**Student autonomous underwater vehicle: product brief**

**Who and why**
- A university student team enters a robotic submarine competition every year and does research runs between seasons.
- It needs a hovering vehicle that finds its way and works without a pilot.

**Volume and cost**
- One vehicle a year.
- Middle price: cost matters, but a flooded vehicle costs a season.

**Limits**
- Fits a transport crate of 1,200 x 800 x 600 mm inside.
- At most 45 kg in air, so that two people can launch it.
- 30 m deep in pools and lakes, IP68.

**Motion and power**
- Holds its place and heading, and moves ahead, sideways and vertically without turning first. It keeps level by itself.
- At least 0.6 m/s ahead.
- 1.5 hours per charge at 200 W on average, on 22.2 V to suit the team's chargers.
- Batteries are changed at the dock while the computer runs on.
- Floats up when power fails.

**Tasks**
- Fires two small torpedoes and drops two markers, each on its own command.
- Grips and carries pipes of 21 to 38 mm, up to 1 kg.
- Sees ahead and down, and locates a pinger of 20 to 40 kHz.

**Must carry**
- The team's Doppler velocity log: 3.2 kg, body 130 mm, flange 160 mm with four M5 holes on a 146 mm circle. Its four beams point 30 degrees outward from straight down and need a free view.

**Safety and service**
- A diver can stop all thrusters by hand; the computer keeps its log.
- Students reach the electronics without unplugging outside cables, and can see a leak from outside.

**Maker**
- A small general machine shop; the students assemble with hand tools.
- No tooling that only pays off in series.

The designer's answer:

## What 30 metres and a day at the pool ask

Thirty metres of water press with 0.3 MPa. On a hull 240 mm across that is 0.3 x π/4 x 240² = 13.6 kN on each end. The day at the dock asks as much: battery changes under power, quick access to the boards, and 15 outside cables that nobody should have to unplug.

## Choices that fix the layout

| Question | Chosen | Alternative | Why it loses |
|---|---|---|---|
| Motion | six fixed thrusters, in pairs ahead, sideways and vertical | one propeller with fins | fins give no force at hover |
| | | four thrusters | no sideways thrust beside surge and heave pairs |
| Batteries | two pods outside the hull | packs in the hull | each change breaks a main seal and stops the computer |
| Hull | clear tube with an aluminium drum | all aluminium | a leak can't be seen |
| | | all acrylic | threaded ports would sit in plastic, and heat would cross a 9 mm plastic wall |
| Opening | tube and drum slide off aft; the connector cap stays | rack comes out with its cap | 15 cables must be unplugged first |
| Tools | compressed air | an electric drive for each tool | five more motors to seal |

Roll needs no thruster: the buoyant hull high and heavy units low right the vehicle. An 8 mm diamond-shaped deck carries the hull, the pods and four of the thrusters. Two leg frames, two side plates and a belly plate form a box under it.

## A hull that leaves its cables behind

- The tube has a 9 mm wall. With E = 3 GPa, even an endless tube without end rings buckles only at 2E/(1-ν²) x (9/231)³ = 0.41 MPa.
- Aluminium collars are bonded into its ends, each with an O-ring behind the bond.
- The stern cap is 6.5 mm thick inside its recess. It bends to 1.24 x 0.3 x (110/6.5)² = 107 MPa, against a yield of about 240 MPa.
- The connector cap is 10 mm thick, as ports weaken it. Without holes, its 9.5 mm under the spot faces would bend to 1.24 x 0.3 x (110/9.5)² = 50 MPa; three times that at a hole's edge is 150 MPa, still below yield. It stands on the deck and holds the rack on four beams.
- An acetal cradle with a dovetail rail guides drum and tube as they slide aft, and holds them down against their buoyancy.

Twelve M4 screws free the tube and eleven more the drum. The drum's screws lie on the connector cap's front. A long key reaches the tube's from the bow, through holes in the cap and the drum's front flange. Once the tube is off, the display's lead is unplugged from its board inside, and the drum can follow.

## Thrust and what drives it

At 0.72 m/s I estimate 45 N of drag, so 0.6 m/s needs 45 x (0.6/0.72)² = 31 N.

The motor gives 0.06 N m/A x 3.2 A = 0.19 N m. On 22.2 V it turns at (22.2 - 3.2 x 1.13)/0.06 = 310 rad/s, or 2,960 rpm; I count on 2,900 after losses in wiring and driver. That suits a 76 or 94 mm propeller directly, so there is no gearbox.

| Axis | Needed | Available (estimates) |
|---|---|---|
| Surge | 31 N at 0.6 m/s | 52 N at 0.72 m/s |
| Heave | about 4 N of float, or 10 N of payload | 42 N |
| Sway | no set speed | 44 N, capped at 11 N |
| Each jaw | 5 N | 80 N |

The drivers chop the current at 5 A, which is 0.3 N m; the couplings bear 0.5 N m. The surge thrusters sit 300 mm off the middle, and their difference turns the vehicle.

Each motor lies in a close bore of a dry aluminium can, which hands its heat to the water. Two lip seals with grease between them close the shaft. Two 6 x 15 x 5 bearings take the thrust, at most 34 N. Both closures push in without turning, behind three flush screws each, so the leads don't twist.

## Tools on one air tank

The tank holds 0.21 l x 207 bar = 43 litres of free air. The regulator gives 6 bar above the water's pressure, so the tools keep their force at depth. Five valves in one dry box serve two launchers, two marker gates and the grabber.

The jaws' 90 degree vees carry a pipe on their lower flanks. A weight of 10 N pushes each jaw outward with 5 N. With 35 mm of stroke each, they close on 21 mm with 0.35 mm to spare, and a 38 mm pipe touches the vees just at their outer edges. Two guide rods take the grip's moment off the cylinders.

The velocity log is turned by 45 degrees, so that its beams pass beside a carried pipe. The hydrophones stand 18 mm apart, just under half the 37 mm wavelength at 40 kHz.

## Pieces and how one vehicle gets them

For a single vehicle, shapes come from plate, bar, tube and printing powder.

| Pieces | Material | Process | What it asks of the shape |
|---|---|---|---|
| Deck, frames, brackets, clamps | aluminium 6061-T6 | laser-cut, drilled and tapped | flat parts, screwed into plate edges |
| Connector cap, valve lid | aluminium 6061-T6 | laser-cut from thicker plate, faced | flat sealing faces |
| Drum, collars, stern cap, cans, pods | aluminium 6061-T6 | turned | round seals; few milled features |
| Valve box, droppers, guide blocks | aluminium 6061-T6 | milled | open pockets, straight holes |
| Hull tube, windows | acrylic | turned | seal seats cut true |
| Cradle, jaws, switch box | acetal | milled | sliding faces without grease |
| Outriggers, rack trays and bulkheads | acetal | laser-cut | flat |
| Propellers, nozzles, shrouds, sleds, torpedoes | PA12 | nylon powder printing | free curves, no mould |
| Shafts, markers, guide rods | stainless steel 316 | turned | plain diameters |
| Trim foam, floats | closed-cell foam | milled | blocks with cut-outs |

Motors, couplings, bearings, seals, connectors, battery packs, leak probes, computer, cameras, hydrophones, air cylinders and valves are bought.

## Power, boards and cables

Two packs hold 2 x 22.2 V x 8.5 Ah = 377 Wh. A merge board is to join them through ideal diodes, so that either can leave under load. Thrusters and valves hang on a rail with two transistor switches in series. A magnet in the red knob holds both on; pulling it stops that rail only.

Each kind of service has its own contact pattern. Cables loop at the bow and follow the frame, tied down on the deck. A flat guard keeps the loops out of the bow heave thruster.

## Assembly and service

1. Build and leak-test thrusters, pods, cans and valve box on the bench.
2. Fit log, droppers, grabber and air supply to the lower frame, then add the deck and thrusters.
3. Screw the connector cap with its rack to the deck. Slide on the drum, then the tube.
4. Fit the launchers, plug in the cables, clamp the pods, draw a vacuum and trim in the pool.
5. Load torpedoes and markers with the air shut off and the knob out.

## Check against the brief

- **Size:** met, 1,067 x 711 x 508 mm in a crate of 1,200 x 800 x 600 mm.
- **Mass:** met, 39.5 kg of the 45 kg allowed.
- **30 m, IP68:** to be tested. The hull holds by calculation; every housing still needs a pressure test.
- **Speed:** to be tested, as drag and thrust are estimates.
- **1.5 hours:** to be tested. 377 Wh / 200 W = 1.9 h with new packs. Packs worn below 200 W x 1.5 h / (2 x 22.2 V) = 6.8 Ah fall short, which is 80 % of 8.5 Ah; 7 Ah packs would get there after 3 % of wear. A 7 Ah pack would fit a pod tube of 284 mm. These are 362 mm long, as the 0.45 litres that each gains carry the 0.45 kg that it adds, without more foam.
- **Battery change under power:** to be tested at the dock. One pod can carry the average of 200 W / 22.2 V = 9 A, but the merge board's circuit isn't in the model yet and must be drawn first. With all six motors at their limit the vehicle draws about 33 A, above one pod's 30 A fuse, so full thrust on one pod must stay brief. Pull the knob before changing a pod, so that no propeller can start beside a hand.
- **Floats up:** to be tested. About 8 litres of foam aim at 1 % over the mass, some 0.4 kg; the trim blocks are shaved to suit. A 1 kg pipe could hold the vehicle down, but without power the grabber's valve vents and the jaws' springs let it go.
- **Motion and level:** it moves in every direction asked; holding place and heading is to be tested. Level is missed by about 3 degrees under sideways thrust. The stern sway thruster sits low so that the hull can slide off above it. I estimate 11 degrees of heel at the full 44 N, and heel shrinks with thrust. So the control program caps sway thrust at 11 N, which leaves 11 x 11/44 = 2.8 degrees at the cost of half the sideways speed; the pool test corrects the cap. The vehicle must still right itself before it drops a marker.
- **Pipes of 21 to 38 mm, 1 kg:** met by force for a pipe gripped near its middle. Both ends of the range fit only just and are to be tested. The load hangs 135 mm behind the frame's middle, so the heave pair must hold about 1.3 N m to stay level. The down camera doesn't see the jaws, so the vehicle must move by a known offset before it grips.
- **Torpedoes, markers, views ahead and down, pinger:** to be tested.
- **Velocity log:** it fits; its view past a carried pipe is to be tested.
- **Diver's stop:** to be tested once the merge board's circuit is drawn. Either of the two switches is meant to stop all thrusters, while the computer has its own rail.
- **Access and visible leaks:** met for the main hull. Pods and valve box are opaque; a leak probe in each makes the status light blink, but only while the vehicle is switched on. Missed for the thrusters, which are opaque too and have no probe; a pod must also be unplugged before it is opened. Would the buyer accept thrusters that show no leak, and pods that are unplugged for opening? The six thruster plugs do fit each other's sockets, as do the two camera plugs. So each of these cables needs a numbered marker beside its plug, and the same number painted on the cap beside its socket; the model has neither yet.
- **No series tooling:** met; no piece needs a mould or die of its own.
- **Small shop, hand tools:** turning, milling and tapping suit the shop, and screws, ties and glue suit the students. Laser cutting, powder printing, anodising and circuit boards must be ordered outside if the shop lacks them.
- **Cost:** not costed; parts and shop hours must be priced before release.

## Unseen leaks and heel

The thrusters show no leak, and the model that follows has nothing that would. The buyer's answer on that, and on pods that are unplugged for opening, holds up its release. So does the heel: the buyer must say whether 2.8 degrees count as level, or the stern sway thruster needs a higher place, from which it must come off before the hull can slide aft. The pool can only correct the sway cap.

design.py (build123d, millimetres) builds the pieces and their assembly, and ends with product, the parts list, where each made piece names the folder of its shop programs. Its other words: bodies: what moves as one, the first standing still; joins: how the copies of a body hold; joints: a tree, each at 0 in the pose drawn; cables: drawn only; order: each copy with the way it comes from, and how far; show: about six seconds of the product at work; yearly: how many are made in a year; spec: the ratings, loads, sizes and flows of such a product; drives: what moves each axis; tools: tool points with their payload; balances: it walks, flies, swims or balances. Part 1 of 5:

FILE: design.py
"""Student autonomous underwater vehicle. The bow is at -y, port is +x, and the feet stand on z = 0."""

import math
from functools import cache

from build123d import *

LENGTH, WIDTH, HEIGHT = 1067, 711, 508
SIDES, ENDS = (-1, 1), (-1, 1)  # starboard and port; bow and stern
X, Y, Z = Vector(1, 0, 0), Vector(0, 1, 0), Vector(0, 0, 1)

PITCH = {3: 0.5, 4: 0.7, 5: 0.8, 6: 1, 8: 1, 10: 1, 12: 1.5, 16: 1.5}  # ports from M8 up are fine
CLEARANCE = {3: 3.4, 4: 4.5, 5: 5.5, 6: 6.6}
TAP_DEPTH, FLAT_HEAD = 12, 2.24  # a countersunk head is so many diameters across, ISO 10642
COUNTERSINK = {3: 7.4, 4: 9.2}

# Screwed closure of pods and sensor cans: a spigot with a radial O-ring and a fine thread, sized by the O-ring's bore
CORD, GROOVE_W, GROOVE_AT = 2, 2.7, 2.2
GROOVE_OVER, THREAD_OVER, LAND_OVER, MOUTH_OVER = 0.4, 2, 3.5, 3.6
SPIGOT_L, LAND_L, RELIEF_L, MOUTH_L, SOCKET_L, CAN_PITCH = 15, 7, 2.5, 8, 18, 1.5
GLAND_THREAD, GLAND_H, SOCKET_THREAD, PLUG_REACH = 10, 14, 12, 38
POWER_THREAD, POWER_REACH, POWER_CABLE_D, POWER_CORE_D = 16, 50, 10, 3.6  # the pods' leads have two cores of 4 mm2 and two for data
POWER_CONTACTS = {3: (2.6, 2), 1: (6.3, 10)}  # radius and number, by diameter: power; data, a loop that the plug closes, and six cell taps for the charger's lead
JACKET_END, CORE_START = 3, 4  # under a penetrator's seat, on either side of its potting

# Frame
DECK_T, DECK_TOP, PLATE_T, BELLY_T = 8, 244, 8, 6
DECK_Z = DECK_TOP - DECK_T
MID_Y = 50  # the diamond is symmetric about this station
DIAMOND = [(256, 29), (214, 124), (46, 375)]
STRUT_W, NECK_W, TIP_Y, BOOM_W = 26, 80, 440, 20
DECK_BAYS = [(-306, -200), (-170, -132), (-108, -78), (-28, 128), (152, 198), (234, 406)]
LEG_DY, LEG_TOP_X, FOOT_X, FOOT_W = 170, 150, 175, 26
LEG_BAR_Z, LEG_SCREW_X = 66, (-130, -45, 45, 130)
SIDE_X, SIDE_Z, SIDE_SCREW_Z, CHORD_Z = 90, 106, (120, 172, 224), 118
SIDE_L = 2 * LEG_DY - PLATE_T
SIDE_FACE = SIDE_X + PLATE_T / 2
BELLY_Z, BELLY_SCREW_Y = SIDE_Z - BELLY_T, (-95, 20, 135)
CLAMP_T, CLAMP_WALL, CLAMP_PLAY, CLAMP_HOLES, EAR_L, EAR_H, SLIT = 10, 6, 0.4, 30, 12, 8, 3
LUG_T, LUG_OUT = 8, 12  # the foot of a clamp that is screwed on from outside
POST_X, POST_T, POST_H, POST_HOLES = 246, 12, 48, 36
OUTRIGGER_T, OUTRIGGER_W, OUTRIGGER_IN, OUTRIGGER_STEP, OUTRIGGER_OUT = 12, 60, 238, 284, 314
WASHER = (4.3, 9, 0.8)  # ISO 7089 M4
LANE_X, TIE_Y, TIE_HOLE, TIE_STRAP = (101, 108, 115, 122), (-53, 208), 6.5, (4.8, 1.3)  # cables lie on the deck between hull and pods
CABLE_D, CABLE_SLOT, TUBE_D = 6, 8, 4
LOOP_TIE_Y = -97  # a tie round the port bow strut holds both ends of the loop there, which so cannot reach the surge propeller
TIE_X, TIE_SPAN = (LANE_X[0] + LANE_X[-1]) / 2, LANE_X[-1] - LANE_X[0] + CABLE_D + 1

# Hull
HULL_D, HULL_WALL, FLANGE_R, FLANGE_T, BOLT_R, BOLTS = 240, 9, 129, 8, 124, 12
HULL_Z = HEIGHT - FLANGE_R
CAP_Y, CAP_T, DRUM_L, DRUM_D, DRUM_BORE, TUBE_L, STERN_CAP_T = -190, 10, 116, 236, 220, 260, 10
SPOT_DEPTH, SOCKET_SPOT_D, POWER_SPOT_D, BEAM_SPOT_D = 0.5, 23, 29, 17  # every seal on the cap's wet side lies on a spot face
PORT_SEAT = CAP_T - SPOT_DEPTH
DRUM_Y = CAP_Y + CAP_T
TUBE_Y = DRUM_Y + DRUM_L + FLANGE_T
STERN_Y = TUBE_Y + TUBE_L + FLANGE_T
COLLAR_BORE, COLLAR_LAP, COLLAR_PLAY, PILOT_L, KEY_HOLE = 212, 17, 0.15, 3, 7.8
BOND_L, BOND_T = 10, 0.8  # a bead of polyurethane, thick enough to follow the acrylic as it warms
COLLAR_RING, COLLAR_CORD, COLLAR_GROOVE_D, COLLAR_GROOVE_W = 218, 3, 218.8, 3.7
COLLAR_RING_AT = FLANGE_T + (BOND_L + COLLAR_LAP) / 2
TUBE_SEAT_D, TUBE_END_D, TUBE_END_L = 223.5, 238.5, 24  # cast tube is a millimetre off round, so its ends are turned true
HULL_RING, HULL_RING_FREE, HULL_CORD, FACE_GROOVE_W, FACE_GROOVE_DEPTH = 224, 220, 3.5, 4.7, 2.7  # stretched onto its groove's inner wall, the ring stays there
CAP_FOOT_W, CAP_SCREW_X = 170, (-77, -47, 47, 77)
CRADLE_W, CRADLE_FLOOR, CRADLE_Y, CRADLE_HOLES, CRADLE_SCREW_Y = 76, 4, (DRUM_Y + 1, 304), 42, (-120, -53, 140, 208)
RAIL_W, RAIL_R, RAIL_FLANK, RAIL_PLAY, RUNNER_X, RUNNER_PLAY, LEAD_IN_L, LEAD_IN = 26, 121, 30, 0.3, 33, 0.1, 26, 3  # the dovetail that drum and tube slide on
RAIL_H = HULL_Z - DECK_TOP - RAIL_R
RUNNER_H = round(HULL_Z - DECK_TOP - math.sqrt((FLANGE_R + RUNNER_PLAY) ** 2 - RUNNER_X ** 2), 1)
PORTS = {  # across and up from the hull's axis
    "stern sway": (-48, 74), "tether": (-16, 74), "bow heave": (16, 74), "stern heave": (48, 74),
    "starboard surge": (-80, 44), "velocity log": (-48, 44), "down camera": (-16, 44), "hydrophones": (16, 44), "valves": (48, 44), "port surge": (80, 44),
    "starboard pod": (-90, -8), "kill switch": (-58, -8), "forward camera": (-26, -8), "status light": (58, -8), "port pod": (90, -8), "bow sway": (-88, -38),
}
SERVICES = {  # each has its own number and circle of contacts, so that no plug goes into a socket of another
    "thruster": (2, ["starboard surge", "port surge", "bow sway", "stern sway", "bow heave", "stern heave"]), "light": (3, ["status light"]), "switch": (4, ["kill switch"]),
    "valve": (5, ["valves"]), "hydrophone": (6, ["hydrophones"]), "log": (7, ["velocity log"]), "camera": (8, ["forward camera", "down camera"]), "tether": (10, ["tether"]),
}
POD_PORTS = ["starboard pod", "port pod"]
DEPTH_PORT, TEMPERATURE_PORT = (16, -8), (-30, -78)
VENT_ANGLE, VENT_Y, VENT_SEAT, VENT_SEAT_D = 22, -100, 117, 18
DISPLAY_Y, DISPLAY_W, DISPLAY_L, DISPLAY_HOLES, DISPLAY_WIRE_D = -122, 56, 92, 80, 2.5
FEED_FLATS, FEED_STEM = 14, 13  # display, button and feed-through are potted on one lead; they drop in together, and a nut inside the drum draws the feed-through down
SCREEN, BUTTON_AT, BUTTON_D = (50, 54, 6), (-19, -37), 12

# Rack, about the hull's axis
BEAM, BEAM_X, BEAM_Z, BEAM_L = 12, 67, (-58, 22), 370
BULKHEAD_Y, BULKHEAD_T, BULKHEAD_TOP, TOE_Z = (-20, 137), 8, 88, -102
TRAY_Y, TRAY_L, TRAY_T, TRAY_SCREW_Y = (-95, 58), 140, 6, 55
BOARD_W, BOARD_L, BOARD_T, BOARD_X, BOARD_HOLES, STANDOFF_H = 58, 112, 1.6, 31, (48, 100), 8
DRIVE_BAY, DRIVE_HOLES = (70, 100, 7), (61.7, 76.6)  # the 2.5 inch drive outline, SFF-8201
SERIAL_BOARD, SERIAL_PLUG_Y = (84, 104), 47
DUCT_W, DUCT_H, DUCT_WALL, DUCT_Y = 56, 12, 2, (-160, 188)
STRAP, STRAP_HOLES = (76, 14, 4), 67
FAN, FAN_T, FAN_HOLES, FAN_BORE, FAN_X, FAN_Z = 50, 15, 40, 47.2, 28, -18
IMU_Y, IMU_HOLES = 166, 36

# Battery pods
POD_D, POD_L, POD_RING, POD_X, POD_Z, POD_Y, POD_FLANGE = 86, 362, 77, 159, 296, -120, 8  # the tube is 40 longer than its pack needs, for buoyancy
POD_CLAMP_DY = 90
POD_RECESS_D, POD_FLOOR, POD_SLED_HOLES = 70, 3, 36
PACK, PACK_CORNER, PACK_Y, PACK_Z, PACK_PAD = (48, 50, 214), 3, -1.5, 91, (44, 10, 60)  # the tube has room for a pack that is 2 over size and swells by 2.5
BED, CUSHION_T, CUSHION_FITTED, SLED_WALL, KEEL_W = (38, 208), 3, 2, 3, 6
BED_Y = PACK_Y - PACK[1] / 2 - CUSHION_FITTED
PACK_STRAP, PACK_STRAP_Z = (20, 1.2), (PACK_Z + 40, PACK_Z + 174)
POD_BOARD, POD_BOARD_HOLES, POD_BOARD_AT = (60, 66), (52, 58), (-14, 53)
LEAK_PROBE, LEAK_PROBE_AT = (3, 8, 12), (-37, 50)  # on the sled's keel, with its pins just over the tube's lowest line

# Thrusters, along their axis from the motor can's front end
CAN_D, CAN_L, CAN_RING = 50, 126, 37
PUSH_D, PUSH_LAND_L, PUSH_GROOVE_AT, PUSH_L, PUSH_SCREW_Z, PUSH_TAP = 44.5, 8, 11.3, 16, 5, 6.4  # both closures push in without turning, behind three flush screws
MOTOR_D, MOTOR_L, MOTOR_FACE, MOTOR_PILOT, MOTOR_CIRCLE, MOTOR_WALL, MOTOR_PLAY = 40, 71, 90, 15, 28, 4, 0.1
TAB_X, TAB, MOTOR_PLUG = 9.5, (0.5, 2.8, 6), (23, 5, 8)
COUPLING_D, COUPLING_HUB_L, COUPLING_GAP, COUPLING_PLAY, TONGUE, SHIM = 13, 6, 5, 0.1, (3, 2), (6.05, 8, 0.5)
TAIL_FACE = CAN_L - PUSH_L
SHAFT_START = TAIL_FACE - SHIM[2] - COUPLING_HUB_L
MOTOR_SHAFT_END = SHAFT_START - COUPLING_GAP
SHAFT_D, SHAFT_FLAT, NUT_THREAD, NUT_RELIEF, NUT_GRIP, PIN_D, PIN_L = 6, 2.5, 4, (3, 1.5), 6, 2, 12
HUB_WASHER, HUB_PLAY = (4.3, 12, 1.6), 0.1  # DIN 7349 M4; the nut draws it onto the shaft's shoulder with 0.8 N m, and the hub lies between it and the pin
BEARING_D, BEARING_W, SEAL_D, SEAL_W, SEAL_GAP, CLIP_T, CLIP_GROOVE, TAIL_BORE, BEARING_PRESS = 15, 5, 16, 7, 3, 0.7, 5, 12, 0.014  # the seats are N7
SHORT_END, LONG_END = 143, 176  # where the shaft leaves each kind of tail
BEARING_BACK = 2 * SEAL_W + SEAL_GAP + 2  # from there to the aft bearing
TAIL_FLANGE, SHORT_NECK, LONG_NECK, TAPER_END, COLLAR_SCREW_Z = 4, 24, 30, 141, 146
HUB_D, HUB_L, HUB_GAP, PIN_SLOT = 20, 18, 1, 3
SHOULDER = HUB_GAP + HUB_L + HUB_PLAY  # from where the shaft leaves its tail
SHORT_PROP, SHORT_PITCH, SURGE_PROP, SURGE_PITCH, TIP_GAP = 76, 60, 94, 50, 1.5
NOZZLE_D, NOZZLE_Z, NOZZLE_L, NOZZLE_CIRCLE = 94, 132, 48, 35
SHROUD_D, SHROUD_Z, SHROUD_L, SHROUD_COLLAR = 110, 158, 56, 36
END_CAP_T, PLUG_L, PLUG_FLAT, PLUG_RIM, PLUG_HOLES, NOSE_L, NOSE_STRAIGHT = 5, 40, 21, 1, 26, 69, 18
STUD_D, STUD_L, TERMINAL_ROOM, TERMINAL_FLOOR, PLUG_WAY = 12, 26, 26, 2, (12, 26)
SURGE_X, SURGE_Y = (WIDTH - SHROUD_D) / 2, 64
SURGE_Z = DECK_TOP + POST_H + OUTRIGGER_T + PLUG_FLAT
SWAY_X, SWAY_Y, SWAY_BRACKET_X = -95, (LENGTH - NOZZLE_D) / 2, 18
SWAY_Z = {-1: DECK_Z + DECK_T / 2, 1: 204}  # near the centre of the side's drag; at the stern, as high as lets the hull slide off over it
SWAY_SCREW_Y, KEEL_H = {-1: (-430, -400, -365), 1: (414, 432)}, 18
HEAVE_DY, HEAVE_Z, HEAVE_BRACKET_Z = 305, 60, 160
GUARD_T, GUARD_EYE, GUARD_OPEN, GUARD_D, GUARD_BAR, GUARD_SPOKES, GUARD_EAR_W, GUARD_EAR_Y = 2, 30, 88, 98, 2, 10, 12, (-315, -240)

# Camera and hydrophone cans, along their axis from the tube's rear end
SENSOR_D, SENSOR_L, SENSOR_RING, SENSOR_FLANGE, SENSOR_PORT_X, SENSOR_STANDS = 68, 112, 58, 8, 15, 70
BEZEL_D, BEZEL_LAP, BEZEL_LIP, BEZEL_EYE = 76, 11, 3, 52
SENSOR_RECESS_D, SENSOR_FLOOR, SLED_SCREW_Y, SHELF_T = 50, 3, (0, 16), 4
CAMERA, CAMERA_Z, CAMERA_HOLES, LENS_L, CAMERA_PLUG_X = (30, 30, 30), 40, (46, 62), 32, -10
CAMERA_PLUG, CAMERA_PLUG_IN = (4.2, 6.3, 7), 4  # JST GH, four poles: it passes the penetrator's port on its lead
PREAMP_BOARD, PREAMP_Z, PREAMP_HOLES = (40, 70), 59, (38, 62)
FORWARD_CAMERA_X, FORWARD_CAMERA_Y, FORWARD_CLAMP_Y, FORWARD_STANDS = 33, -274, -340, 95
DOWN_CAMERA_Z, DOWN_CLAMP_Z, PREAMP_CAN_Y, PREAMP_CAN_Z = 176, 140, 135, 160
DOWN_CAMERA_Y = MID_Y - LEG_DY + PLATE_T / 2 + SENSOR_STANDS

# Velocity log and hydrophones
LOG_Y, LOG_D, LOG_FLANGE_D, LOG_FLANGE_T, LOG_CIRCLE, LOG_H, LOG_HEAD, LOG_TIP, LOG_BEAM_ANGLE = 74, 130, 160, 8, 146, 115, 44, 8, 30
HYDROPHONE_X, HYDROPHONE_PITCH, HYDROPHONE_DY, HYDROPHONE_HOLES = -56, 18, 38, 30  # beside the bar that the jaws carry
HYDROPHONE_THREAD, HYDROPHONE_STUD, HYDROPHONE_SLOT = 8, 12, 6

# Air tools
TANK_L, TANK_Y, TANK_Z, TANK_STANDS, TANK_CLAMP_DY, TANK_NECK, REGULATOR_L = 180, 130, 172, 45, 55, 18, 50
VALVE_BOX, VALVE_RIM, VALVE_FLOOR, VALVE_Y, VALVE_HOLES, VALVE_LID_T = (84, 140, 52), 11, 12, -5, 124, 6
VALVE_CORNER, VALVE_GROOVE_AT, VALVE_GROOVE_DEPTH, VALVE_PORT_X, VALVE_PORT_Z = 8, 2.8, 1.6, 14, 34
BANK_X, BANK_Y, BANK, BANK_PITCH, BANK_ROWS, BANK_HOLES = 15, -7, (26, 96, 8), 14, 13, 88
VALVE_BOARD, VALVE_BOARD_X, VALVE_BOARD_HOLES = (28, 104), -15, 96
SHUT_OFF_L, SHUT_OFF_SPOOL, SHUT_OFF_SLEEVE, SHUT_OFF_AT, SHUT_OFF_STROKE = 40, 10, (20, 20), 13, 8
LAUNCHER_X, LAUNCHER_Z, LAUNCHER_D, LAUNCHER_L, BREECH_T, BREECH_STUD, BLEED_D = 56, 82, 22, 130, 8, 16, 1
FITTING_L, CHECK_VALVE_L, TUBE_SOCKET = 17, 28, 15
SMALL_RING, TORPEDO_D, TORPEDO_L, TORPEDO_RING_AT = 13, 16, 140, 50
DROPPER_X, DROPPER_Y, DROPPER, DROPPER_BACK, DROPPER_HOLES, GATE_Z, GATE_STROKE, GATE_ROD, GATE_THREAD = 58, -30, (40, 28, 38), 12, (14, 8), 21, 15, 4, 8
GATE_NOSE, GATE_PORT_Z, GATE_TIP = (17, 16), -9, 3.5  # the shut rod ends so far from the marker's axis
MARKER_D, MARKER_L, MARKER_BODY_L, MARKER_NECK_D, MARKER_DISC_Z, MARKER_TIP_D = 16, 38, 18, 6, 27, 4
GRABBER_X, GRABBER_Y, GRABBER, GRABBER_HOLES, GRABBER_STROKE, YOKE_T = 55, 185, (80, 46, 17), (51, 69), 35, 8
Y_FITTING_PITCH = 10
JAW_T, JAW_HOLES, JAW_NECK, JAW_BACK, JAW_TIP, JAW_VEE, JAW_LIP, GRIP_Z, CARRIAGE = 35, 12, 8, 14, 11, 13.5, 3.5, 31, (60, 16)
GUIDE_D, GUIDE_L, GUIDE_PITCH, GUIDE_Z, GUIDE_PLAY, GUIDE_BLOCK, GUIDE_BLOCK_X = 8, 230, 20, 71.5, 0.1, (32, 35, 20), 101
GRABBER_Z = BELLY_Z - GRABBER[2] / 2

# Kill switch, handle, status light and trim foam
SWITCH_X, SWITCH_Z, SWITCH_BOX, SWITCH_HOLES, REED_Z, KNOB_Y, KNOB_SOCKET = -172, 346, (42, 46, 32), 28, 10, 28, 14
KNOB_D, KNOB_H, KNOB_LEAD_IN, MAGNET, REED_THREAD_L, REED_BODY_L = 28, 16, 1, (8, 5), 20, 85
HANDLE_Y, HANDLE_L, HANDLE_Z, GRIP_D, GRIP_OUT, LIGHT_D, LIGHT_OUT, ARM_HOLES = -226, 92, 20, 16, 70, 12, 22, 12
FOAM, FOAM_Y, FOAM_HOLES, FOAM_OFFSET, FOAM_HOLE = (84, 84, 82), {-1: 305, 1: 325}, 50, 16, 7
FOAM_GROOVE = (8, 2)  # lets a tie round the strut
# The floats bring the displacement to a hundredth over the mass; the trim foam is shaved to suit in the pool
BOW_FLOAT, BOW_FLOAT_Z, FLOAT_SLOT, FLOAT_HOLE, FLOAT_GROOVE, FLOAT_CORNER = (284, 188, 82), 136, (104, 22), 10, 26, 12
LOG_FLOAT, LOG_FLOAT_Y = (170, 218, 64), 105


def at(x, y, z, up=Z, along=None):
    """A place whose z axis points along up, and whose x axis along along."""
    return Plane((x, y, z), x_dir=along or (Y if abs(up.X) > 0.9 else X), z_dir=up).location


def circle_of(radius, count, start=0):
    return [(radius * math.cos(a), radius * math.sin(a)) for a in (math.radians(start + 360 * k / count) for k in range(count))]


def corners(width, length):
    return [(i * width / 2, j * length / 2) for j in ENDS for i in SIDES]


def radial(radius, z, count, start=0):
    """Places round the z axis that face outward."""
    return [Rot(0, 0, start + 360 * k / count) * at(radius, 0, z, X) for k in range(count)]


def half_section(points):
    """The face to revolve about z, from (radius, z) corners; a third number chamfers that corner."""
    cut = []
    for before, (r, z, *chamfer_size), after in zip(points[-1:] + points[:-1], points, points[1:] + points[:1]):
        here = Vector(r, 0, z)
        cut += [here + (Vector(p[0], 0, p[1]) - here).normalized() * chamfer_size[0] for p in (before, after)] if chamfer_size else [here]
    return Face(Wire.make_polygon(cut))


def rounded(points, radius):
    """A polygon with round corners; a third number is that corner's own radius."""
    with BuildSketch() as shape:
        Polygon(*[p[:2] for p in points], align=None)
        for x, y, *own in points:
            fillet(shape.vertices().sort_by_distance((x, y, 0))[0], own[0] if own else radius)
    face = shape.face()
    return face if face.normal_at().Z > 0 else -face


def mirrored(points):
    """An outline that is symmetric about x = 0, from its +x half."""
    return points + [(-x, y) for x, y in reversed(points) if x]


def spigot(ring, way=1, face=0):
    """The outside of a closure's spigot, from the flange's face to its end."""
    land, groove, thread = (ring + LAND_OVER) / 2, (ring + GROOVE_OVER) / 2, (ring + THREAD_OVER) / 2
    relief = thread - 0.75 * CAN_PITCH
    steps = [(land, 0), (land, GROOVE_AT), (groove, GROOVE_AT), (groove, GROOVE_AT + GROOVE_W), (land, GROOVE_AT + GROOVE_W), (land, LAND_L, 0.3),
             (relief, LAND_L), (relief, LAND_L + RELIEF_L), (thread, LAND_L + RELIEF_L), (thread, SPIGOT_L, 1)]
    return [(r, face + way * z, *c) for r, z, *c in steps]


def mouth(ring, way=1, face=0, threaded=True):
    """The inside of a can's end, from its face to the plain bore."""
    seat, bore, thread = (ring + MOUTH_OVER) / 2, (ring + GROOVE_OVER) / 2, (ring + THREAD_OVER) / 2
    steps = [(seat + 0.5, 0), (seat, 1.4), (seat, MOUTH_L)] + ([(thread, MOUTH_L), (thread, SOCKET_L), (bore, SOCKET_L)] if threaded else [(bore, MOUTH_L)])
    return [(r, face + way * z) for r, z in steps]


def push_spigot(way=1, face=0):
    """The outside of a thruster's closure: a land for the screws, then a smaller one for the O-ring, which so passes the screws' holes unharmed."""
    pilot, land, groove, back = PUSH_D / 2, (CAN_RING + LAND_OVER) / 2, (CAN_RING + GROOVE_OVER) / 2, PUSH_GROOVE_AT + GROOVE_W
    steps = [(pilot, 0), (pilot, PUSH_LAND_L, 0.5), (land, PUSH_LAND_L), (land, PUSH_GROOVE_AT), (groove, PUSH_GROOVE_AT), (groove, back), (land, back), (land, PUSH_L, 0.5)]
    return [(r, face + way * z, *c) for r, z, *c in steps]


def push_mouth(way=1, face=0):
    """The inside of a motor can's end, from its face to the motor's bore."""
    pilot, seat, step = (PUSH_D + MOUTH_OVER - LAND_OVER) / 2, (CAN_RING + MOUTH_OVER) / 2, PUSH_LAND_L + 0.2
    steps = [(pilot, 0, 0.4), (pilot, step), (seat + 0.7, step), (seat, step + 2), (seat, PUSH_L + 1), ((MOTOR_D + MOTOR_PLAY) / 2, PUSH_L + 2)]
    return [(r, face + way * z, *c) for r, z, *c in steps]


def thread(male, d, pitch, start, end):
    """A thread as the parts list gives it; plain numbers lie on the z axis."""
    start, end = ([0, 0, p] if isinstance(p, (int, float)) else list(p) for p in (start, end))
    return {"male": male, "d": d, "pitch": pitch, "from": start, "to": end}


def spigot_thread(ring, way=1, face=0):
    return thread(True, ring + THREAD_OVER, CAN_PITCH, face + way * SPIGOT_L, face + way * (LAND_L + RELIEF_L))


def mouth_thread(ring, way=1, face=0):
    return thread(False, ring + THREAD_OVER, CAN_PITCH, face + way * MOUTH_L, face + way * SOCKET_L)


class Drilled(BasePartObject):
    """A plain hole from the current locations along their -z, with or without the drill's point."""

    def __init__(self, d, depth, point=False):
        profile = half_section([(0, 0), (d / 2, 0), (d / 2, -depth), (0, -depth - 0.3 * d * point)])
        super().__init__(Solid.revolve(profile, 360, Axis.Z), mode=Mode.SUBTRACT)


class Tapped(BasePartObject):
    """A blind thread, with the core hole and the drill's point below it."""

    def __init__(self, d, depth=TAP_DEPTH, drilled=None, pitch=None):
        pitch = pitch or PITCH[d]
        core, floor = (d - pitch) / 2, drilled or depth + 2 * pitch
        profile = half_section([(0, 0), (d / 2, 0), (d / 2, -depth), (core, -depth), (core, -floor), (0, -floor - 0.6 * core)])
        super().__init__(Solid.revolve(profile, 360, Axis.Z), mode=Mode.SUBTRACT)


class Countersunk(BasePartObject):
    """A clearance hole for a countersunk screw, whose head lies just under the face."""

    def __init__(self, d, depth):
        rim, r = COUNTERSINK[d] / 2, CLEARANCE[d] / 2
        profile = half_section([(0, 0), (rim, 0), (r, r - rim), (r, -depth), (0, -depth)])
        super().__init__(Solid.revolve(profile, 360, Axis.Z), mode=Mode.SUBTRACT)


def sunk(d):
    """From the mouth of a countersunk hole to the top of its screw."""
    return Pos(0, 0, (FLAT_HEAD * d - COUNTERSINK[d]) / 2)


class Rod(BasePartObject):
    """A cylinder from z0 to z1."""

    def __init__(self, d, z0, z1, mode=Mode.ADD):
        super().__init__(Solid.make_cylinder(d / 2, z1 - z0, Plane((0, 0, z0))), mode=mode)


class Hexagon(BasePartObject):
    """A hexagon from z0 to z1, by its width across flats."""

    def __init__(self, flats, z0, z1, mode=Mode.ADD):
        outline = Wire.make_polygon([(x, y, z0) for x, y in circle_of(flats / math.sqrt(3), 6)])
        super().__init__(Solid.extrude(Face(outline), (0, 0, z1 - z0)), mode=mode)


class Block(BasePartObject):
    """A box between two corners."""

    def __init__(self, low, high, mode=Mode.ADD):
        super().__init__(Solid.make_box(*(Vector(high) - Vector(low)), Plane(low)), mode=mode)


ON_FLOOR = (Align.CENTER, Align.CENTER, Align.MIN)


# ---------------------------------------------------------------- where things lie
def on_strut(side, y):
    """A place on the middle line of a long strut: x points outboard, y along the strut."""
    (x0, d0), (x1, d1) = DIAMOND[1:]
    end, angle = (1 if y > MID_Y else -1), math.atan2(x0 - x1, d1 - d0)
    x = x0 - (abs(y - MID_Y) - d0) * math.tan(angle) - STRUT_W / 2 / math.cos(angle)
    return at(side * x, y, 0, Z, Vector(side * math.cos(angle), end * math.sin(angle), 0))


def plan(place):
    return place.position.X, place.position.Y


LEG_Y = [MID_Y + end * LEG_DY for end in ENDS]
POD_CLAMP_Y = [MID_Y + end * POD_CLAMP_DY for end in ENDS]
HANDLE = on_strut(1, HANDLE_Y)
ARM_Y = [end * (HANDLE_L + PLATE_T) / 2 for end in ENDS]
FOAM_BLOCKS = [on_strut(side, FOAM_Y[side]) for side in SIDES]
FOAM_SCREWS = [plan(block * Pos(0, end * FOAM_HOLES / 2)) for block in FOAM_BLOCKS for end in ENDS]
TIES = [(side * TIE_X, y) for y in TIE_Y for side in SIDES]
LEG_SCREWS = [(x, y) for y in LEG_Y for x in LEG_SCREW_X]
SIDE_TOP_SCREWS = [(side * SIDE_X, y) for side in SIDES for y in POD_CLAMP_Y]
BOW_SCREWS, STERN_SCREWS = ([(SWAY_BRACKET_X, y) for y in SWAY_SCREW_Y[end]] for end in ENDS)
CRADLE_SCREWS = [(side * CRADLE_HOLES / 2, y) for y in CRADLE_SCREW_Y for side in SIDES]
POD_CLAMP_SCREWS = [(side * POD_X + k * CLAMP_HOLES / 2, y) for side in SIDES for y in POD_CLAMP_Y for k in SIDES]
POST_SCREWS = [(side * POST_X, MID_Y + end * POST_HOLES / 2) for side in SIDES for end in ENDS]
FORWARD_CLAMP_SCREWS = [(FORWARD_CAMERA_X + side * CLAMP_HOLES / 2, FORWARD_CLAMP_Y) for side in SIDES]
ARM_SCREWS = [plan(HANDLE * Pos(k * ARM_HOLES / 2, y)) for y in ARM_Y for k in SIDES]
GUARD_SCREWS = [(0, GUARD_EAR_Y[0]), *[plan(on_strut(side, GUARD_EAR_Y[1])) for side in SIDES]]
CAP_SCREWS = [(x, CAP_Y + CAP_T / 2) for x in CAP_SCREW_X]
BELLY_SCREWS = [(side * SIDE_X, y) for side in SIDES for y in BELLY_SCREW_Y]
LOG_SCREWS = [(x, LOG_Y + y) for x, y in circle_of(LOG_CIRCLE / 2, 4, 45)]
DROPPER_SCREWS = [(side * (DROPPER_X + DROPPER_HOLES[0]), DROPPER_Y + end * DROPPER_HOLES[1]) for side in SIDES for end in ENDS]
GRABBER_SCREWS = [(side * (GRABBER_X + x), GRABBER_Y) for side in SIDES for x in GRABBER_HOLES]
TANK_CLAMP_SCREWS = [(MID_Y + end * TANK_CLAMP_DY, TANK_Z + k * (CAN_D / 2 + LUG_OUT)) for end in ENDS for k in SIDES]
VALVE_BOX_SCREWS = [(VALVE_Y + end * VALVE_HOLES / 2, CHORD_Z) for end in ENDS]
PREAMP_CLAMP_SCREWS = [(PREAMP_CAN_Y + end * (SENSOR_D / 2 + LUG_OUT), CHORD_Z) for end in ENDS]
HEAVE_SCREWS = [(side * (CAN_D / 2 + LUG_OUT), HEAVE_BRACKET_Z) for side in SIDES]
HYDROPHONES = [(x, HYDROPHONE_DY + y) for x, y in corners(HYDROPHONE_PITCH, HYDROPHONE_PITCH)]
BOLT_CIRCLE = circle_of(BOLT_R, BOLTS, 180 / BOLTS)
DRUM_CIRCLE = circle_of(BOLT_R, BOLTS, 90)[1:]  # between those; the dovetail takes the place of the lowest
CAP_CIRCLE = [(x, -y) for x, y in DRUM_CIRCLE]
BEAMS = [(side * BEAM_X, z) for z in BEAM_Z for side in SIDES]
SOCKET_PORTS = [*[place for port, place in PORTS.items() if port not in POD_PORTS], DEPTH_PORT, TEMPERATURE_PORT]
POWER_PORTS = [PORTS[port] for port in POD_PORTS]
SPOT_FACES = {BEAM_SPOT_D: BEAMS, SOCKET_SPOT_D: SOCKET_PORTS, POWER_SPOT_D: POWER_PORTS}
BOARD_POSTS = [(side * BOARD_X + x, y) for side in SIDES for x, y in corners(*BOARD_HOLES)]
FAN_SCREWS = [(side * FAN_X + k * FAN_HOLES / 2, FAN_Z + k * side * FAN_HOLES / 2) for side in SIDES for k in SIDES]
LID_SCREWS = [(side * (VALVE_BOX[0] / 2 - 4), k * (VALVE_BOX[1] / 2 - 8)) for k in (-1, 0, 1) for side in SIDES]
BANK_STATIONS = [BANK_Y + (k - 2.5) * BANK_PITCH for k in range(6)]  # supply, two launchers, two gates, grabber
AIR_PORTS = [(BANK_X - BANK_ROWS / 2, y) for y in BANK_STATIONS]
EXHAUST_PORTS = [(BANK_X + BANK_ROWS / 2, y) for y in BANK_STATIONS[3:]]  # one for each valve that lets air out again


# ---------------------------------------------------------------- frame
@cache
def make_deck():
    half = [(x, MID_Y - d) for x, d in reversed(DIAMOND)] + [(x, MID_Y + d) for x, d in DIAMOND]
    tip_x, bow_y = half[0]
    pad_x, boom_x = FORWARD_CAMERA_X + 25, SWAY_BRACKET_X - BOOM_W / 2
    (x0, d0), (x1, d1) = DIAMOND[1:]
    apex = d1 + x1 * (d1 - d0) / (x0 - x1)
    members = [-LENGTH, *(y for bay in DECK_BAYS for y in bay), LENGTH]
    with BuildSketch() as windows:
        Polygon(*mirrored([(0, MID_Y - apex), *half[1:-1], (0, MID_Y + apex)]), align=None)
        offset(amount=-STRUT_W, kind=Kind.INTERSECTION)
        for y0, y1 in zip(members[::2], members[1::2]):
            with Locations((0, (y0 + y1) / 2)):
                Rectangle(WIDTH, y1 - y0, mode=Mode.SUBTRACT)
        fillet(windows.vertices(), 5)
    with BuildPart() as deck:
        boom = [(-tip_x, bow_y), (boom_x - 20, bow_y), (boom_x, bow_y - 20), (boom_x, -TIP_Y), (boom_x + BOOM_W, -TIP_Y), (boom_x + BOOM_W, FORWARD_CLAMP_Y - 46),
                (pad_x, FORWARD_CLAMP_Y - 16), (pad_x, bow_y + 18)]
        neck = [(NECK_W / 2, TIP_Y), (-NECK_W / 2, TIP_Y)]
        extrude(rounded(boom + half[1:] + neck + [(-x, y) for x, y in reversed(half[1:])], 4), DECK_T)
        extrude(windows.sketch, DECK_T, dir=Z, mode=Mode.SUBTRACT)
        with Locations(*LEG_SCREWS, *SIDE_TOP_SCREWS, *BOW_SCREWS, *POD_CLAMP_SCREWS, *POST_SCREWS, *FORWARD_CLAMP_SCREWS, *ARM_SCREWS):
            Hole(CLEARANCE[4] / 2)
        with Locations(*[(x, y, DECK_T) for x, y in STERN_SCREWS]):
            Countersunk(4, DECK_T)
        with Locations(*CRADLE_SCREWS, *GUARD_SCREWS):
            Hole(4 / 2)
        with Locations(*CAP_SCREWS):
            Hole(CLEARANCE[5] / 2)
        with Locations(*FOAM_SCREWS):
            Hole(5 / 2)
        with Locations(*[(x + side * (TIE_SPAN + TIE_STRAP[1]) / 2, y) for x, y in TIES for side in SIDES]):
            Hole(TIE_HOLE / 2)
    return deck.part


@cache
def make_leg_frame():
    """Stands across the vehicle on two feet; y is the height above the floor"""
    inner, outer, low, high = SIDE_X - 10, SIDE_X + 10, LEG_BAR_Z + 34, DECK_Z - 20
    outline = mirrored([(SIDE_X + 5, LEG_BAR_Z), (FOOT_X - FOOT_W, 0), (FOOT_X, 0), (LEG_TOP_X, DECK_Z)])
    windows = [[(30, low), (inner - 2, low), (30, HEAVE_BRACKET_Z - 4)], [(inner, low + 16), (inner, high), (38, high)],
               [(outer, high), (outer, 140), (LEG_TOP_X - 10, 178), (LEG_TOP_X - 14, high)],
               [(outer, 120), (outer, LEG_BAR_Z + 20), (FOOT_X - 18, 18), (LEG_TOP_X - 8, 158)]]
    with BuildPart() as frame:
        extrude(rounded(outline, 4), PLATE_T / 2, both=True)
        for side in SIDES:
            for window in windows:
                extrude(rounded([(side * x, y) for x, y in window], 4), PLATE_T, both=True, mode=Mode.SUBTRACT)
            with Locations(*[(side * SIDE_X, z) for z in SIDE_SCREW_Z], (side * CLAMP_HOLES / 2, DOWN_CLAMP_Z)):
                Hole(CLEARANCE[4] / 2)
            with Locations((side * LAUNCHER_X, LAUNCHER_Z)):
                Hole(12.5 / 2)
            with Locations(at(HYDROPHONE_X + side * HYDROPHONE_HOLES / 2, LEG_BAR_Z, 0, -Y)):
                Tapped(4)
        with Locations(*HEAVE_SCREWS):
            Hole(5 / 2)
        with Locations(*[at(x, DECK_Z, 0, Y) for x in LEG_SCREW_X]):
            Tapped(4)
    return frame.part


@cache
def make_side_plate():
    """A truss between the leg frames; x runs aft from its middle, y is the height above the floor"""
    end, post, low, high = SIDE_L / 2 - 20, TANK_CLAMP_DY, SIDE_Z + 22, DECK_Z - 20
    windows = [[(post + 8, low), (end - 10, low), (post + 8, high - 10)], [(end, low + 10), (end, high), (post + 18, high)], [(post - 8, high), (post - 8, low + 16), (9, high)]]
    with BuildPart() as plate:
        with BuildSketch():
            with Locations((0, (SIDE_Z + DECK_Z) / 2)):
                RectangleRounded(SIDE_L, DECK_Z - SIDE_Z, 2)
            for window in windows:
                for way in ENDS:
                    add(rounded([(way * x, y) for x, y in window], 4), mode=Mode.SUBTRACT)
            add(rounded(mirrored([(post - 11, low), (0, high - 10)]), 4), mode=Mode.SUBTRACT)
            with Locations(*[(y - MID_Y, z) for y, z in TANK_CLAMP_SCREWS + PREAMP_CLAMP_SCREWS]):
                Circle(4 / 2, mode=Mode.SUBTRACT)
            with Locations(*[(y - MID_Y, z) for y, z in VALVE_BOX_SCREWS]):
                Circle(5 / 2, mode=Mode.SUBTRACT)
        extrude(amount=PLATE_T / 2, both=True)
        with Locations(*[at(way * SIDE_L / 2, z, 0, way * X) for way in ENDS for z in SIDE_SCREW_Z],
                       *[at(y - MID_Y, DECK_Z, 0, Y) for y in POD_CLAMP_Y], *[at(y - MID_Y, SIDE_Z, 0, -Y) for y in BELLY_SCREW_Y]):
            Tapped(4)
    return plate.part


@cache
def make_belly_plate():
    """Carries the velocity log, droppers and grabber"""
    front, back, wing = MID_Y - SIDE_L / 2 + 1, MID_Y + SIDE_L / 2 - 1, GRABBER_X + GRABBER[0] - 3
    with BuildPart() as plate:
        with BuildSketch():
            add(rounded(mirrored([(SIDE_FACE, front), (SIDE_FACE, GRABBER_Y - 40), (wing, GRABBER_Y - 16), (wing, GRABBER_Y + 16), (SIDE_FACE, back)]), 5))
            with Locations((0, LOG_Y)):
                Circle(LOG_D / 2 + 0.5, mode=Mode.SUBTRACT)
            with Locations((0, DOWN_CAMERA_Y)):
                Circle(BEZEL_D / 2 + 2, mode=Mode.SUBTRACT)
            with Locations((0, GRABBER_Y - 8)):
                RectangleRounded(110, 50, 8, mode=Mode.SUBTRACT)
            with Locations(*[(side * 60, front + 34) for side in SIDES]):
                RectangleRounded(38, 44, 8, mode=Mode.SUBTRACT)
            with Locations(*[(side * DROPPER_X, DROPPER_Y) for side in SIDES]):  # lets water in behind a falling marker
                Circle(9 / 2, mode=Mode.SUBTRACT)
            with Locations(*BELLY_SCREWS, *DROPPER_SCREWS):
                Circle(CLEARANCE[4] / 2, mode=Mode.SUBTRACT)
            with Locations(*LOG_SCREWS):
                Circle(5 / 2, mode=Mode.SUBTRACT)
            with Locations(*GRABBER_SCREWS):
                Circle(4 / 2, mode=Mode.SUBTRACT)
        extrude(amount=BELLY_T)
    return plate.part


def pinch_seat(held):
    """Where the head of a clamp's pinch screw bears."""
    return at(held / 2 + CLAMP_WALL + EAR_L / 2, EAR_H, 0, Y)


def slit_ring(held, foot, window=None):
    """A slit ring round the origin with its ear toward +x, on a foot of that outline."""
    ring = held / 2 + CLAMP_WALL
    with BuildPart() as clamp:
        with BuildSketch():
            Circle(ring)
            Polygon(*foot, align=None)
            with Locations((ring, 0)):
                RectangleRounded(2 * EAR_L, 2 * EAR_H, 1.5)
                Rectangle(2 * EAR_L + 2, SLIT, mode=Mode.SUBTRACT)
            Circle((held + CLAMP_PLAY) / 2, mode=Mode.SUBTRACT)
            if window:
                add(rounded(window, 4), mode=Mode.SUBTRACT)
        extrude(amount=CLAMP_T / 2, both=True)
        with Locations(pinch_seat(held)):
            Drilled(CLEARANCE[4], EAR_H)
            Drilled(4, 2 * EAR_H)
    return clamp.part


def tangent(held, x, y, way):
    """Where a line from a foot's corner touches a clamp's ring."""
    ring = held / 2 + CLAMP_WALL
    angle = math.atan2(y, x) + way * math.acos(ring / math.hypot(x, y))
    return ring * math.cos(angle), ring * math.sin(angle)


def slit_clamp(held, stands, holes, heel=0):
    """Its foot at y = -stands is tapped at holes. The foot's far end stands upright for the height heel."""
    left, right = min(holes) - 8, max(holes) + 8
    foot = [(left, -stands), (right, -stands), tangent(held, right, -stands, 1), tangent(held, left, heel - stands, -1), *[(left, heel - stands)] * (heel > 0)]
    with BuildPart() as clamp:
        add(slit_ring(held, foot))
        with Locations(*[at(x, -stands, 0, -Y) for x in holes]):
            Tapped(4, 8 if held == POD_D else TAP_DEPTH)
    return clamp.part


def lug_clamp(held, stands, screw=4, window=None):
    """Its foot at x = -stands has a lug on each side, whose screw a driver reaches past the ring"""
    hole, neck, seat = held / 2 + LUG_OUT, held / 2, LUG_T - stands
    half = [(-stands, -hole - 6), (seat, -hole - 6), (seat, -neck), (0, -neck)]
    with BuildPart() as clamp:
        add(slit_ring(held, half + [(x, -y) for x, y in reversed(half)], window))
        with Locations(*[at(seat, side * hole, 0, X) for side in SIDES]):
            Drilled(CLEARANCE[screw], LUG_T)
    return clamp.part


@cache
def make_pod_clamp():
    return slit_clamp(POD_D, POD_Z - DECK_TOP, [side * CLAMP_HOLES / 2 for side in SIDES])


@cache
def make_can_clamp():
    return slit_clamp(SENSOR_D, SENSOR_STANDS, [side * CLAMP_HOLES / 2 for side in SIDES])


@cache
def make_forward_clamp():
    """Holds the forward camera high enough to look over the bow thruster."""
    return slit_clamp(SENSOR_D, FORWARD_STANDS, [side * CLAMP_HOLES / 2 for side in SIDES])


@cache
def make_hydrophone_clamp():
    return lug_clamp(SENSOR_D, SENSOR_STANDS)


@cache
def make_tank_clamp():
    return lug_clamp(CAN_D, TANK_STANDS)


@cache
def make_sway_bracket():
    return slit_clamp(CAN_D, DECK_Z - SWAY_Z[1], [y - SWAY_Y for y in SWAY_SCREW_Y[1]], heel=TAP_DEPTH + 2)


@cache
def make_bow_bracket():
    """A knock on the bow thruster goes through its shoulder straight into the deck's end, and its keel stiffens the boom. x points ahead, y up"""
    holes, shoulder, under = [-y - SWAY_Y for y in SWAY_SCREW_Y[-1]], TIP_Y - SWAY_Y, -DECK_T / 2
    end = min(holes) - 13
    foot = [(end, under - KEEL_H), tangent(CAN_D, end, under - KEEL_H, 1), tangent(CAN_D, shoulder, DECK_T, -1), (shoulder, DECK_T), (shoulder, under), (end, under)]
    with BuildPart() as bracket:
        add(slit_ring(CAN_D, foot))
        with Locations(*[at(x, under, 0, Y) for x in holes]):
            Tapped(4)
    return bracket.part


@cache
def make_heave_bracket():
    stands = HEAVE_DY - LEG_DY - PLATE_T / 2
    return lug_clamp(CAN_D, stands, 5, [(14 - stands, -16), (-34, -16), (-34, 16), (14 - stands, 16)])


def dovetail(play=RAIL_PLAY, narrowed=0):
    """The slot in a flange's rim, which lies toward +y from the hull's axis; without play, the rail itself."""
    flank = math.radians(RAIL_FLANK)
    return mirrored([(RAIL_W / 2 - narrowed - down * math.tan(flank) + play / math.cos(flank), RAIL_R + down) for down in (-play, RAIL_H - CRADLE_FLOOR)])


@cache
def make_cradle():
    """Drum and tube slide aft on its two runners. The rail guides them all the way and holds them down against their buoyancy; both taper off at the stern. z = 0 is the deck"""
    (front, back), half = CRADLE_Y, CRADLE_W / 2
    nose = back - LEAD_IN_L
    rail = [Face(Wire.make_polygon([(x, y, RAIL_R + RAIL_H - r) for x, r in dovetail(0, narrowed)])) for y, narrowed in ((nose, 0), (back, LEAD_IN))]
    with BuildPart() as cradle:
        Block((-half, front, 0), (half, back, CRADLE_FLOOR))
        extrude(rail[0], nose - front, dir=-Y)
        loft(rail, ruled=True)
        for side in SIDES:
            with Locations((side * (half + RUNNER_X) / 2, (front + back) / 2)):
                Box(half - RUNNER_X, back - front, RUNNER_H, align=ON_FLOOR)
        for x, width, top in ((0, RAIL_W + 2, RAIL_H), *[(side * RUNNER_X, 12, RUNNER_H) for side in SIDES]):
            ramp = Face(Wire.make_polygon([(x, nose, top), (x, back, top - LEAD_IN), (x, back, top)]))
            extrude(ramp, width / 2, both=True, mode=Mode.SUBTRACT)
        with Locations(*[(x, y, CRADLE_FLOOR) for x, y in CRADLE_SCREWS]):
            Countersunk(4, CRADLE_FLOOR)
    return cradle.part


@cache
def make_guard():
    """Lies on the deck over the bow heave thruster and keeps the bow's cable loops out of its mouth, in the vehicle's plan"""
    centre = (0, MID_Y - HEAVE_DY)
    with BuildSketch() as openings:
        with Locations(centre):
            Circle(GUARD_OPEN / 2)
            Circle(GUARD_EYE / 2 + GUARD_BAR, mode=Mode.SUBTRACT)
            with PolarLocations(0, GUARD_SPOKES // 2, angular_range=180):
                Rectangle(GUARD_BAR, GUARD_D, mode=Mode.SUBTRACT)
        fillet(openings.vertices(), 1.5)
    with BuildPart() as guard:
        with BuildSketch():
            with Locations(centre):
                Circle(GUARD_D / 2)
            for screw in GUARD_SCREWS:
                SlotArc(Edge.make_line(centre, screw), GUARD_EAR_W)
            add(openings.sketch, mode=Mode.SUBTRACT)
            with Locations(centre):
                Circle(GUARD_EYE / 2, mode=Mode.SUBTRACT)
            with Locations(*GUARD_SCREWS):
                Circle(CLEARANCE[4] / 2, mode=Mode.SUBTRACT)
        extrude(amount=GUARD_T)
    return guard.part


@cache
def make_outrigger_post():
    with BuildPart() as post:
        with BuildSketch():
            RectangleRounded(POST_HOLES + 16, POST_H, 2)
            SlotOverall(POST_H - 18, 18, rotation=90, mode=Mode.SUBTRACT)
        extrude(amount=POST_T / 2, both=True)
        with Locations(*[at(side * POST_HOLES / 2, end * POST_H / 2, 0, end * Y) for side in SIDES for end in ENDS]):
            Tapped(4)
    return post.part


@cache
def make_outrigger():
    """The white plate under a surge thruster, in the vehicle's plan on the port side; turned over, it serves to starboard."""
    front, back, port_y = MID_Y - OUTRIGGER_W / 2, MID_Y + OUTRIGGER_W / 2, SURGE_Y - PLUG_L / 2
    outline = [(OUTRIGGER_IN, front), (OUTRIGGER_STEP - 4, front), (OUTRIGGER_STEP + 4, SURGE_Y - PLUG_L + 0.5), (OUTRIGGER_OUT, SURGE_Y - PLUG_L + 0.5),
               (OUTRIGGER_OUT, SURGE_Y - PLUG_RIM - 0.5), (OUTRIGGER_STEP, SURGE_Y - PLUG_RIM - 0.5), (OUTRIGGER_STEP, back), (OUTRIGGER_IN, back)]
    with BuildPart() as plate:
        extrude(rounded(outline, 2), OUTRIGGER_T / 2, both=True)
        with Locations(*POST_SCREWS[2:], *[(SURGE_X, port_y + end * PLUG_HOLES / 2) for end in ENDS]):
            Hole(CLEARANCE[4] / 2)
        with Locations((SURGE_X, port_y)):
            Hole(17 / 2)
        Block((SURGE_X, port_y - CABLE_SLOT / 2, -OUTRIGGER_T), (OUTRIGGER_OUT, port_y + CABLE_SLOT / 2, OUTRIGGER_T), mode=Mode.SUBTRACT)  # lets the finished cable in
    return plate.part


@cache
def make_handle_arm():
    """Stands on a bow strut; x points outboard."""
    foot = STRUT_W / 2 - 1
    with BuildPart() as arm:
        with BuildSketch():
            add(rounded([(-foot, 0), (foot, 0), (foot + 10, HANDLE_Z - 9), (GRIP_OUT + 9, HANDLE_Z - 9), (GRIP_OUT + 9, HANDLE_Z + 9), (0, HANDLE_Z + 9), (-foot, HANDLE_Z)], 3))
            with Locations((GRIP_OUT, HANDLE_Z), (LIGHT_OUT, HANDLE_Z)):
                Circle(CLEARANCE[4] / 2, mode=Mode.SUBTRACT)
        extrude(amount=PLATE_T / 2, both=True)
        with Locations(*[at(k * ARM_HOLES / 2, 0, 0, -Y) for k in SIDES]):
            Tapped(4)
    return arm.part


@cache
def make_handle_grip():
    with BuildPart() as grip:
        revolve(half_section([(0, 0), (GRIP_D / 2, 0, 1), (GRIP_D / 2, HANDLE_L, 1), (0, HANDLE_L)]), Axis.Z)
        with Locations(at(0, 0, 0, -Z), at(0, 0, HANDLE_L)):
            Tapped(4)
    return grip.part


@cache
def make_trim_foam():
    with BuildPart() as foam:
        with BuildSketch():
            with Locations((FOAM_OFFSET, 0)):
                RectangleRounded(*FOAM[:2], 14)
            with Locations(*[(0, end * FOAM_HOLES / 2) for end in ENDS]):
                Circle(FOAM_HOLE / 2, mode=Mode.SUBTRACT)
        extrude(amount=FOAM[2])
        with Locations((FOAM_OFFSET, 0, FOAM[2])):
            Box(FOAM[0], FOAM_GROOVE[0], 2 * FOAM_GROOVE[1], mode=Mode.SUBTRACT)
    return foam.part

@cache
def make_bow_float():
    """Lies on the bow leg frame, round heave bracket, launchers and screw heads; a long key reaches the hull's foot screws up its grooves. y is the height above the floor"""
    with BuildPart() as block:
        with BuildSketch():
            with Locations((0, BOW_FLOAT_Z)):
                RectangleRounded(*BOW_FLOAT[:2], FLOAT_CORNER)
            with Locations((0, HEAVE_BRACKET_Z)):
                SlotOverall(*FLOAT_SLOT, mode=Mode.SUBTRACT)
            with Locations(*[(side * SIDE_X, z) for side in SIDES for z in SIDE_SCREW_Z], *[(side * CLAMP_HOLES / 2, DOWN_CLAMP_Z) for side in SIDES]):
                Circle(FLOAT_HOLE / 2, mode=Mode.SUBTRACT)
            with Locations(*[(side * LAUNCHER_X, LAUNCHER_Z) for side in SIDES]):
                Circle(LAUNCHER_D / 2 + 1, mode=Mode.SUBTRACT)
        extrude(amount=BOW_FLOAT[2])
        with Locations(*[(x, BOW_FLOAT_Z, BOW_FLOAT[2]) for x in CAP_SCREW_X]):
            Box(FLOAT_HOLE, BOW_FLOAT[1], 2 * FLOAT_GROOVE, mode=Mode.SUBTRACT)
    return block.part


@cache
def make_log_float():
    """Two of them fill the frame round the velocity log"""
    with BuildPart() as block:
        with BuildSketch():
            with Locations((0, LOG_FLOAT_Y)):
                RectangleRounded(*LOG_FLOAT[:2], 6)
            with Locations((0, LOG_Y)):
                Circle(LOG_D / 2 + 0.5, mode=Mode.SUBTRACT)
        extrude(amount=LOG_FLOAT[2])
    return block.part


@cache
def make_hydrophone_bracket():
    """Holds four hydrophones half a wavelength apart; their potted leads come in through the slots, each with its nut on it. The origin is under the aft leg frame"""
    with BuildPart() as bracket:
        with BuildSketch():
            add(rounded(mirrored([(HYDROPHONE_HOLES / 2 + 8, -7), (HYDROPHONE_PITCH, HYDROPHONE_DY + HYDROPHONE_PITCH)]), 5))
            with Locations(*[(side * HYDROPHONE_HOLES / 2, 0) for side in SIDES]):
                Circle(CLEARANCE[4] / 2, mode=Mode.SUBTRACT)
            with Locations(*HYDROPHONES):
                Circle(HYDROPHONE_THREAD / 2 + 0.2, mode=Mode.SUBTRACT)
            with Locations(*[(x + math.copysign(HYDROPHONE_PITCH / 2, x), y) for x, y in HYDROPHONES]):
                Rectangle(HYDROPHONE_PITCH, HYDROPHONE_SLOT, mode=Mode.SUBTRACT)
        extrude(amount=BELLY_T)
    return bracket.part


# ---------------------------------------------------------------- hull
def face_groove(z):
    """The section of a main O-ring's groove in the face at z = 0, cut toward z."""
    inside = HULL_RING / 2
    return half_section([(inside, 0), (inside + FACE_GROOVE_W, 0), (inside + FACE_GROOVE_W, z), (inside, z)])


def rail_slot():
    return Face(Wire.make_polygon(dovetail()))


@cache
def make_hull_tube():
    outside, inside, seat, rim, depth = HULL_D / 2, HULL_D / 2 - HULL_WALL, TUBE_SEAT_D / 2, TUBE_END_D / 2, COLLAR_LAP + 1
    end = [(inside, depth + 1), (seat, depth), (seat, 0, 1), (rim, 0, 0.5), (rim, TUBE_END_L), (outside, TUBE_END_L + 2)]
    with BuildPart() as tube:
        revolve(half_section(end + [(r, TUBE_L - z, *corner) for r, z, *corner in reversed(end)]), Axis.Z)
    return tube.part


@cache
def make_collar():
    """Its sealing face is z = 0, and its pilot centres it in drum or stern cap. The spigot has an O-ring behind its bond; the bond sets with both collars on the cradle's rail, which clocks them."""
    bore, pilot, land, groove = COLLAR_BORE / 2, DRUM_BORE / 2 - COLLAR_PLAY, TUBE_SEAT_D / 2 - COLLAR_PLAY, COLLAR_GROOVE_D / 2
    bond, end, (near, far) = TUBE_SEAT_D / 2 - BOND_T, FLANGE_T + COLLAR_LAP, (COLLAR_RING_AT + way * COLLAR_GROOVE_W / 2 for way in ENDS)
    with BuildPart() as collar:
        revolve(half_section([(bore, -PILOT_L, 0.5), (pilot, -PILOT_L, 1.5), (pilot, 0), (FLANGE_R, 0, 0.5), (FLANGE_R, FLANGE_T, 0.5), (bond, FLANGE_T), (bond, FLANGE_T + BOND_L),
                              (land, FLANGE_T + BOND_L), (land, near), (groove, near), (groove, far), (land, far), (land, end, 0.5), (bore, end, 1)]), Axis.Z)
        revolve(face_groove(FACE_GROOVE_DEPTH), Axis.Z, mode=Mode.SUBTRACT)
        with Locations(*BOLT_CIRCLE):
            Hole(4 / 2)
        extrude(rail_slot(), FLANGE_T, dir=Z, mode=Mode.SUBTRACT)
    return collar.part


@cache
def make_stern_cap():
    recess, floor = DRUM_BORE / 2, PILOT_L + 0.5
    with BuildPart() as cap:
        revolve(half_section([(0, floor), (recess, floor), (recess, 0, 0.5), (FLANGE_R, 0, 0.5), (FLANGE_R, STERN_CAP_T, 1), (0, STERN_CAP_T)]), Axis.Z)
        with Locations(*BOLT_CIRCLE):
            Hole(CLEARANCE[4] / 2)
        extrude(rail_slot(), STERN_CAP_T, dir=Z, mode=Mode.SUBTRACT)
    return cap.part


DRUM_VENT = Rot(0, 0, VENT_ANGLE) * at(0, -VENT_SEAT, VENT_Y - DRUM_Y, -Y)
DISPLAY_PORT = at(0, -VENT_SEAT, DISPLAY_Y - DRUM_Y, -Y)


@cache
def make_drum():
    """The metal bow end of the hull, which sheds the rack's heat. A straight key reaches the tube's screws through its front flange. z runs aft, -y is up."""
    bore, outside, back = DRUM_BORE / 2, DRUM_D / 2, DRUM_L - FLANGE_T
    with BuildPart() as drum:
        revolve(half_section([(bore, 0, 0.5), (FLANGE_R, 0, 0.5), (FLANGE_R, FLANGE_T), (outside, FLANGE_T), (outside, back), (FLANGE_R, back), (FLANGE_R, DRUM_L, 0.5), (bore, DRUM_L, 0.5)]), Axis.Z)
        revolve(face_groove(FACE_GROOVE_DEPTH), Axis.Z, mode=Mode.SUBTRACT)
        with Locations(*[(x, y, FLANGE_T) for x, y in DRUM_CIRCLE]):
            Drilled(4, FLANGE_T)
        with Locations(*[(x, y, FLANGE_T) for x, y in BOLT_CIRCLE]):
            Drilled(KEY_HOLE, FLANGE_T)
        with Locations(*[(x, y, DRUM_L) for x, y in BOLT_CIRCLE]):
            Drilled(CLEARANCE[4], FLANGE_T)
        extrude(rail_slot(), DRUM_L, dir=Z, mode=Mode.SUBTRACT)
        with Locations(DRUM_VENT, DISPLAY_PORT):
            Rod(VENT_SEAT_D, 0, 5, mode=Mode.SUBTRACT)
        with Locations(DRUM_VENT):
            Drilled(GLAND_THREAD, 12)
        with Locations(DISPLAY_PORT):
            Drilled(GLAND_THREAD + 0.2, 12)
        with Locations(*[at(0, -outside, DISPLAY_Y - DRUM_Y + end * DISPLAY_HOLES / 2, -Y) for end in ENDS]):
            Tapped(3, 5, 5.8)
    return drum.part
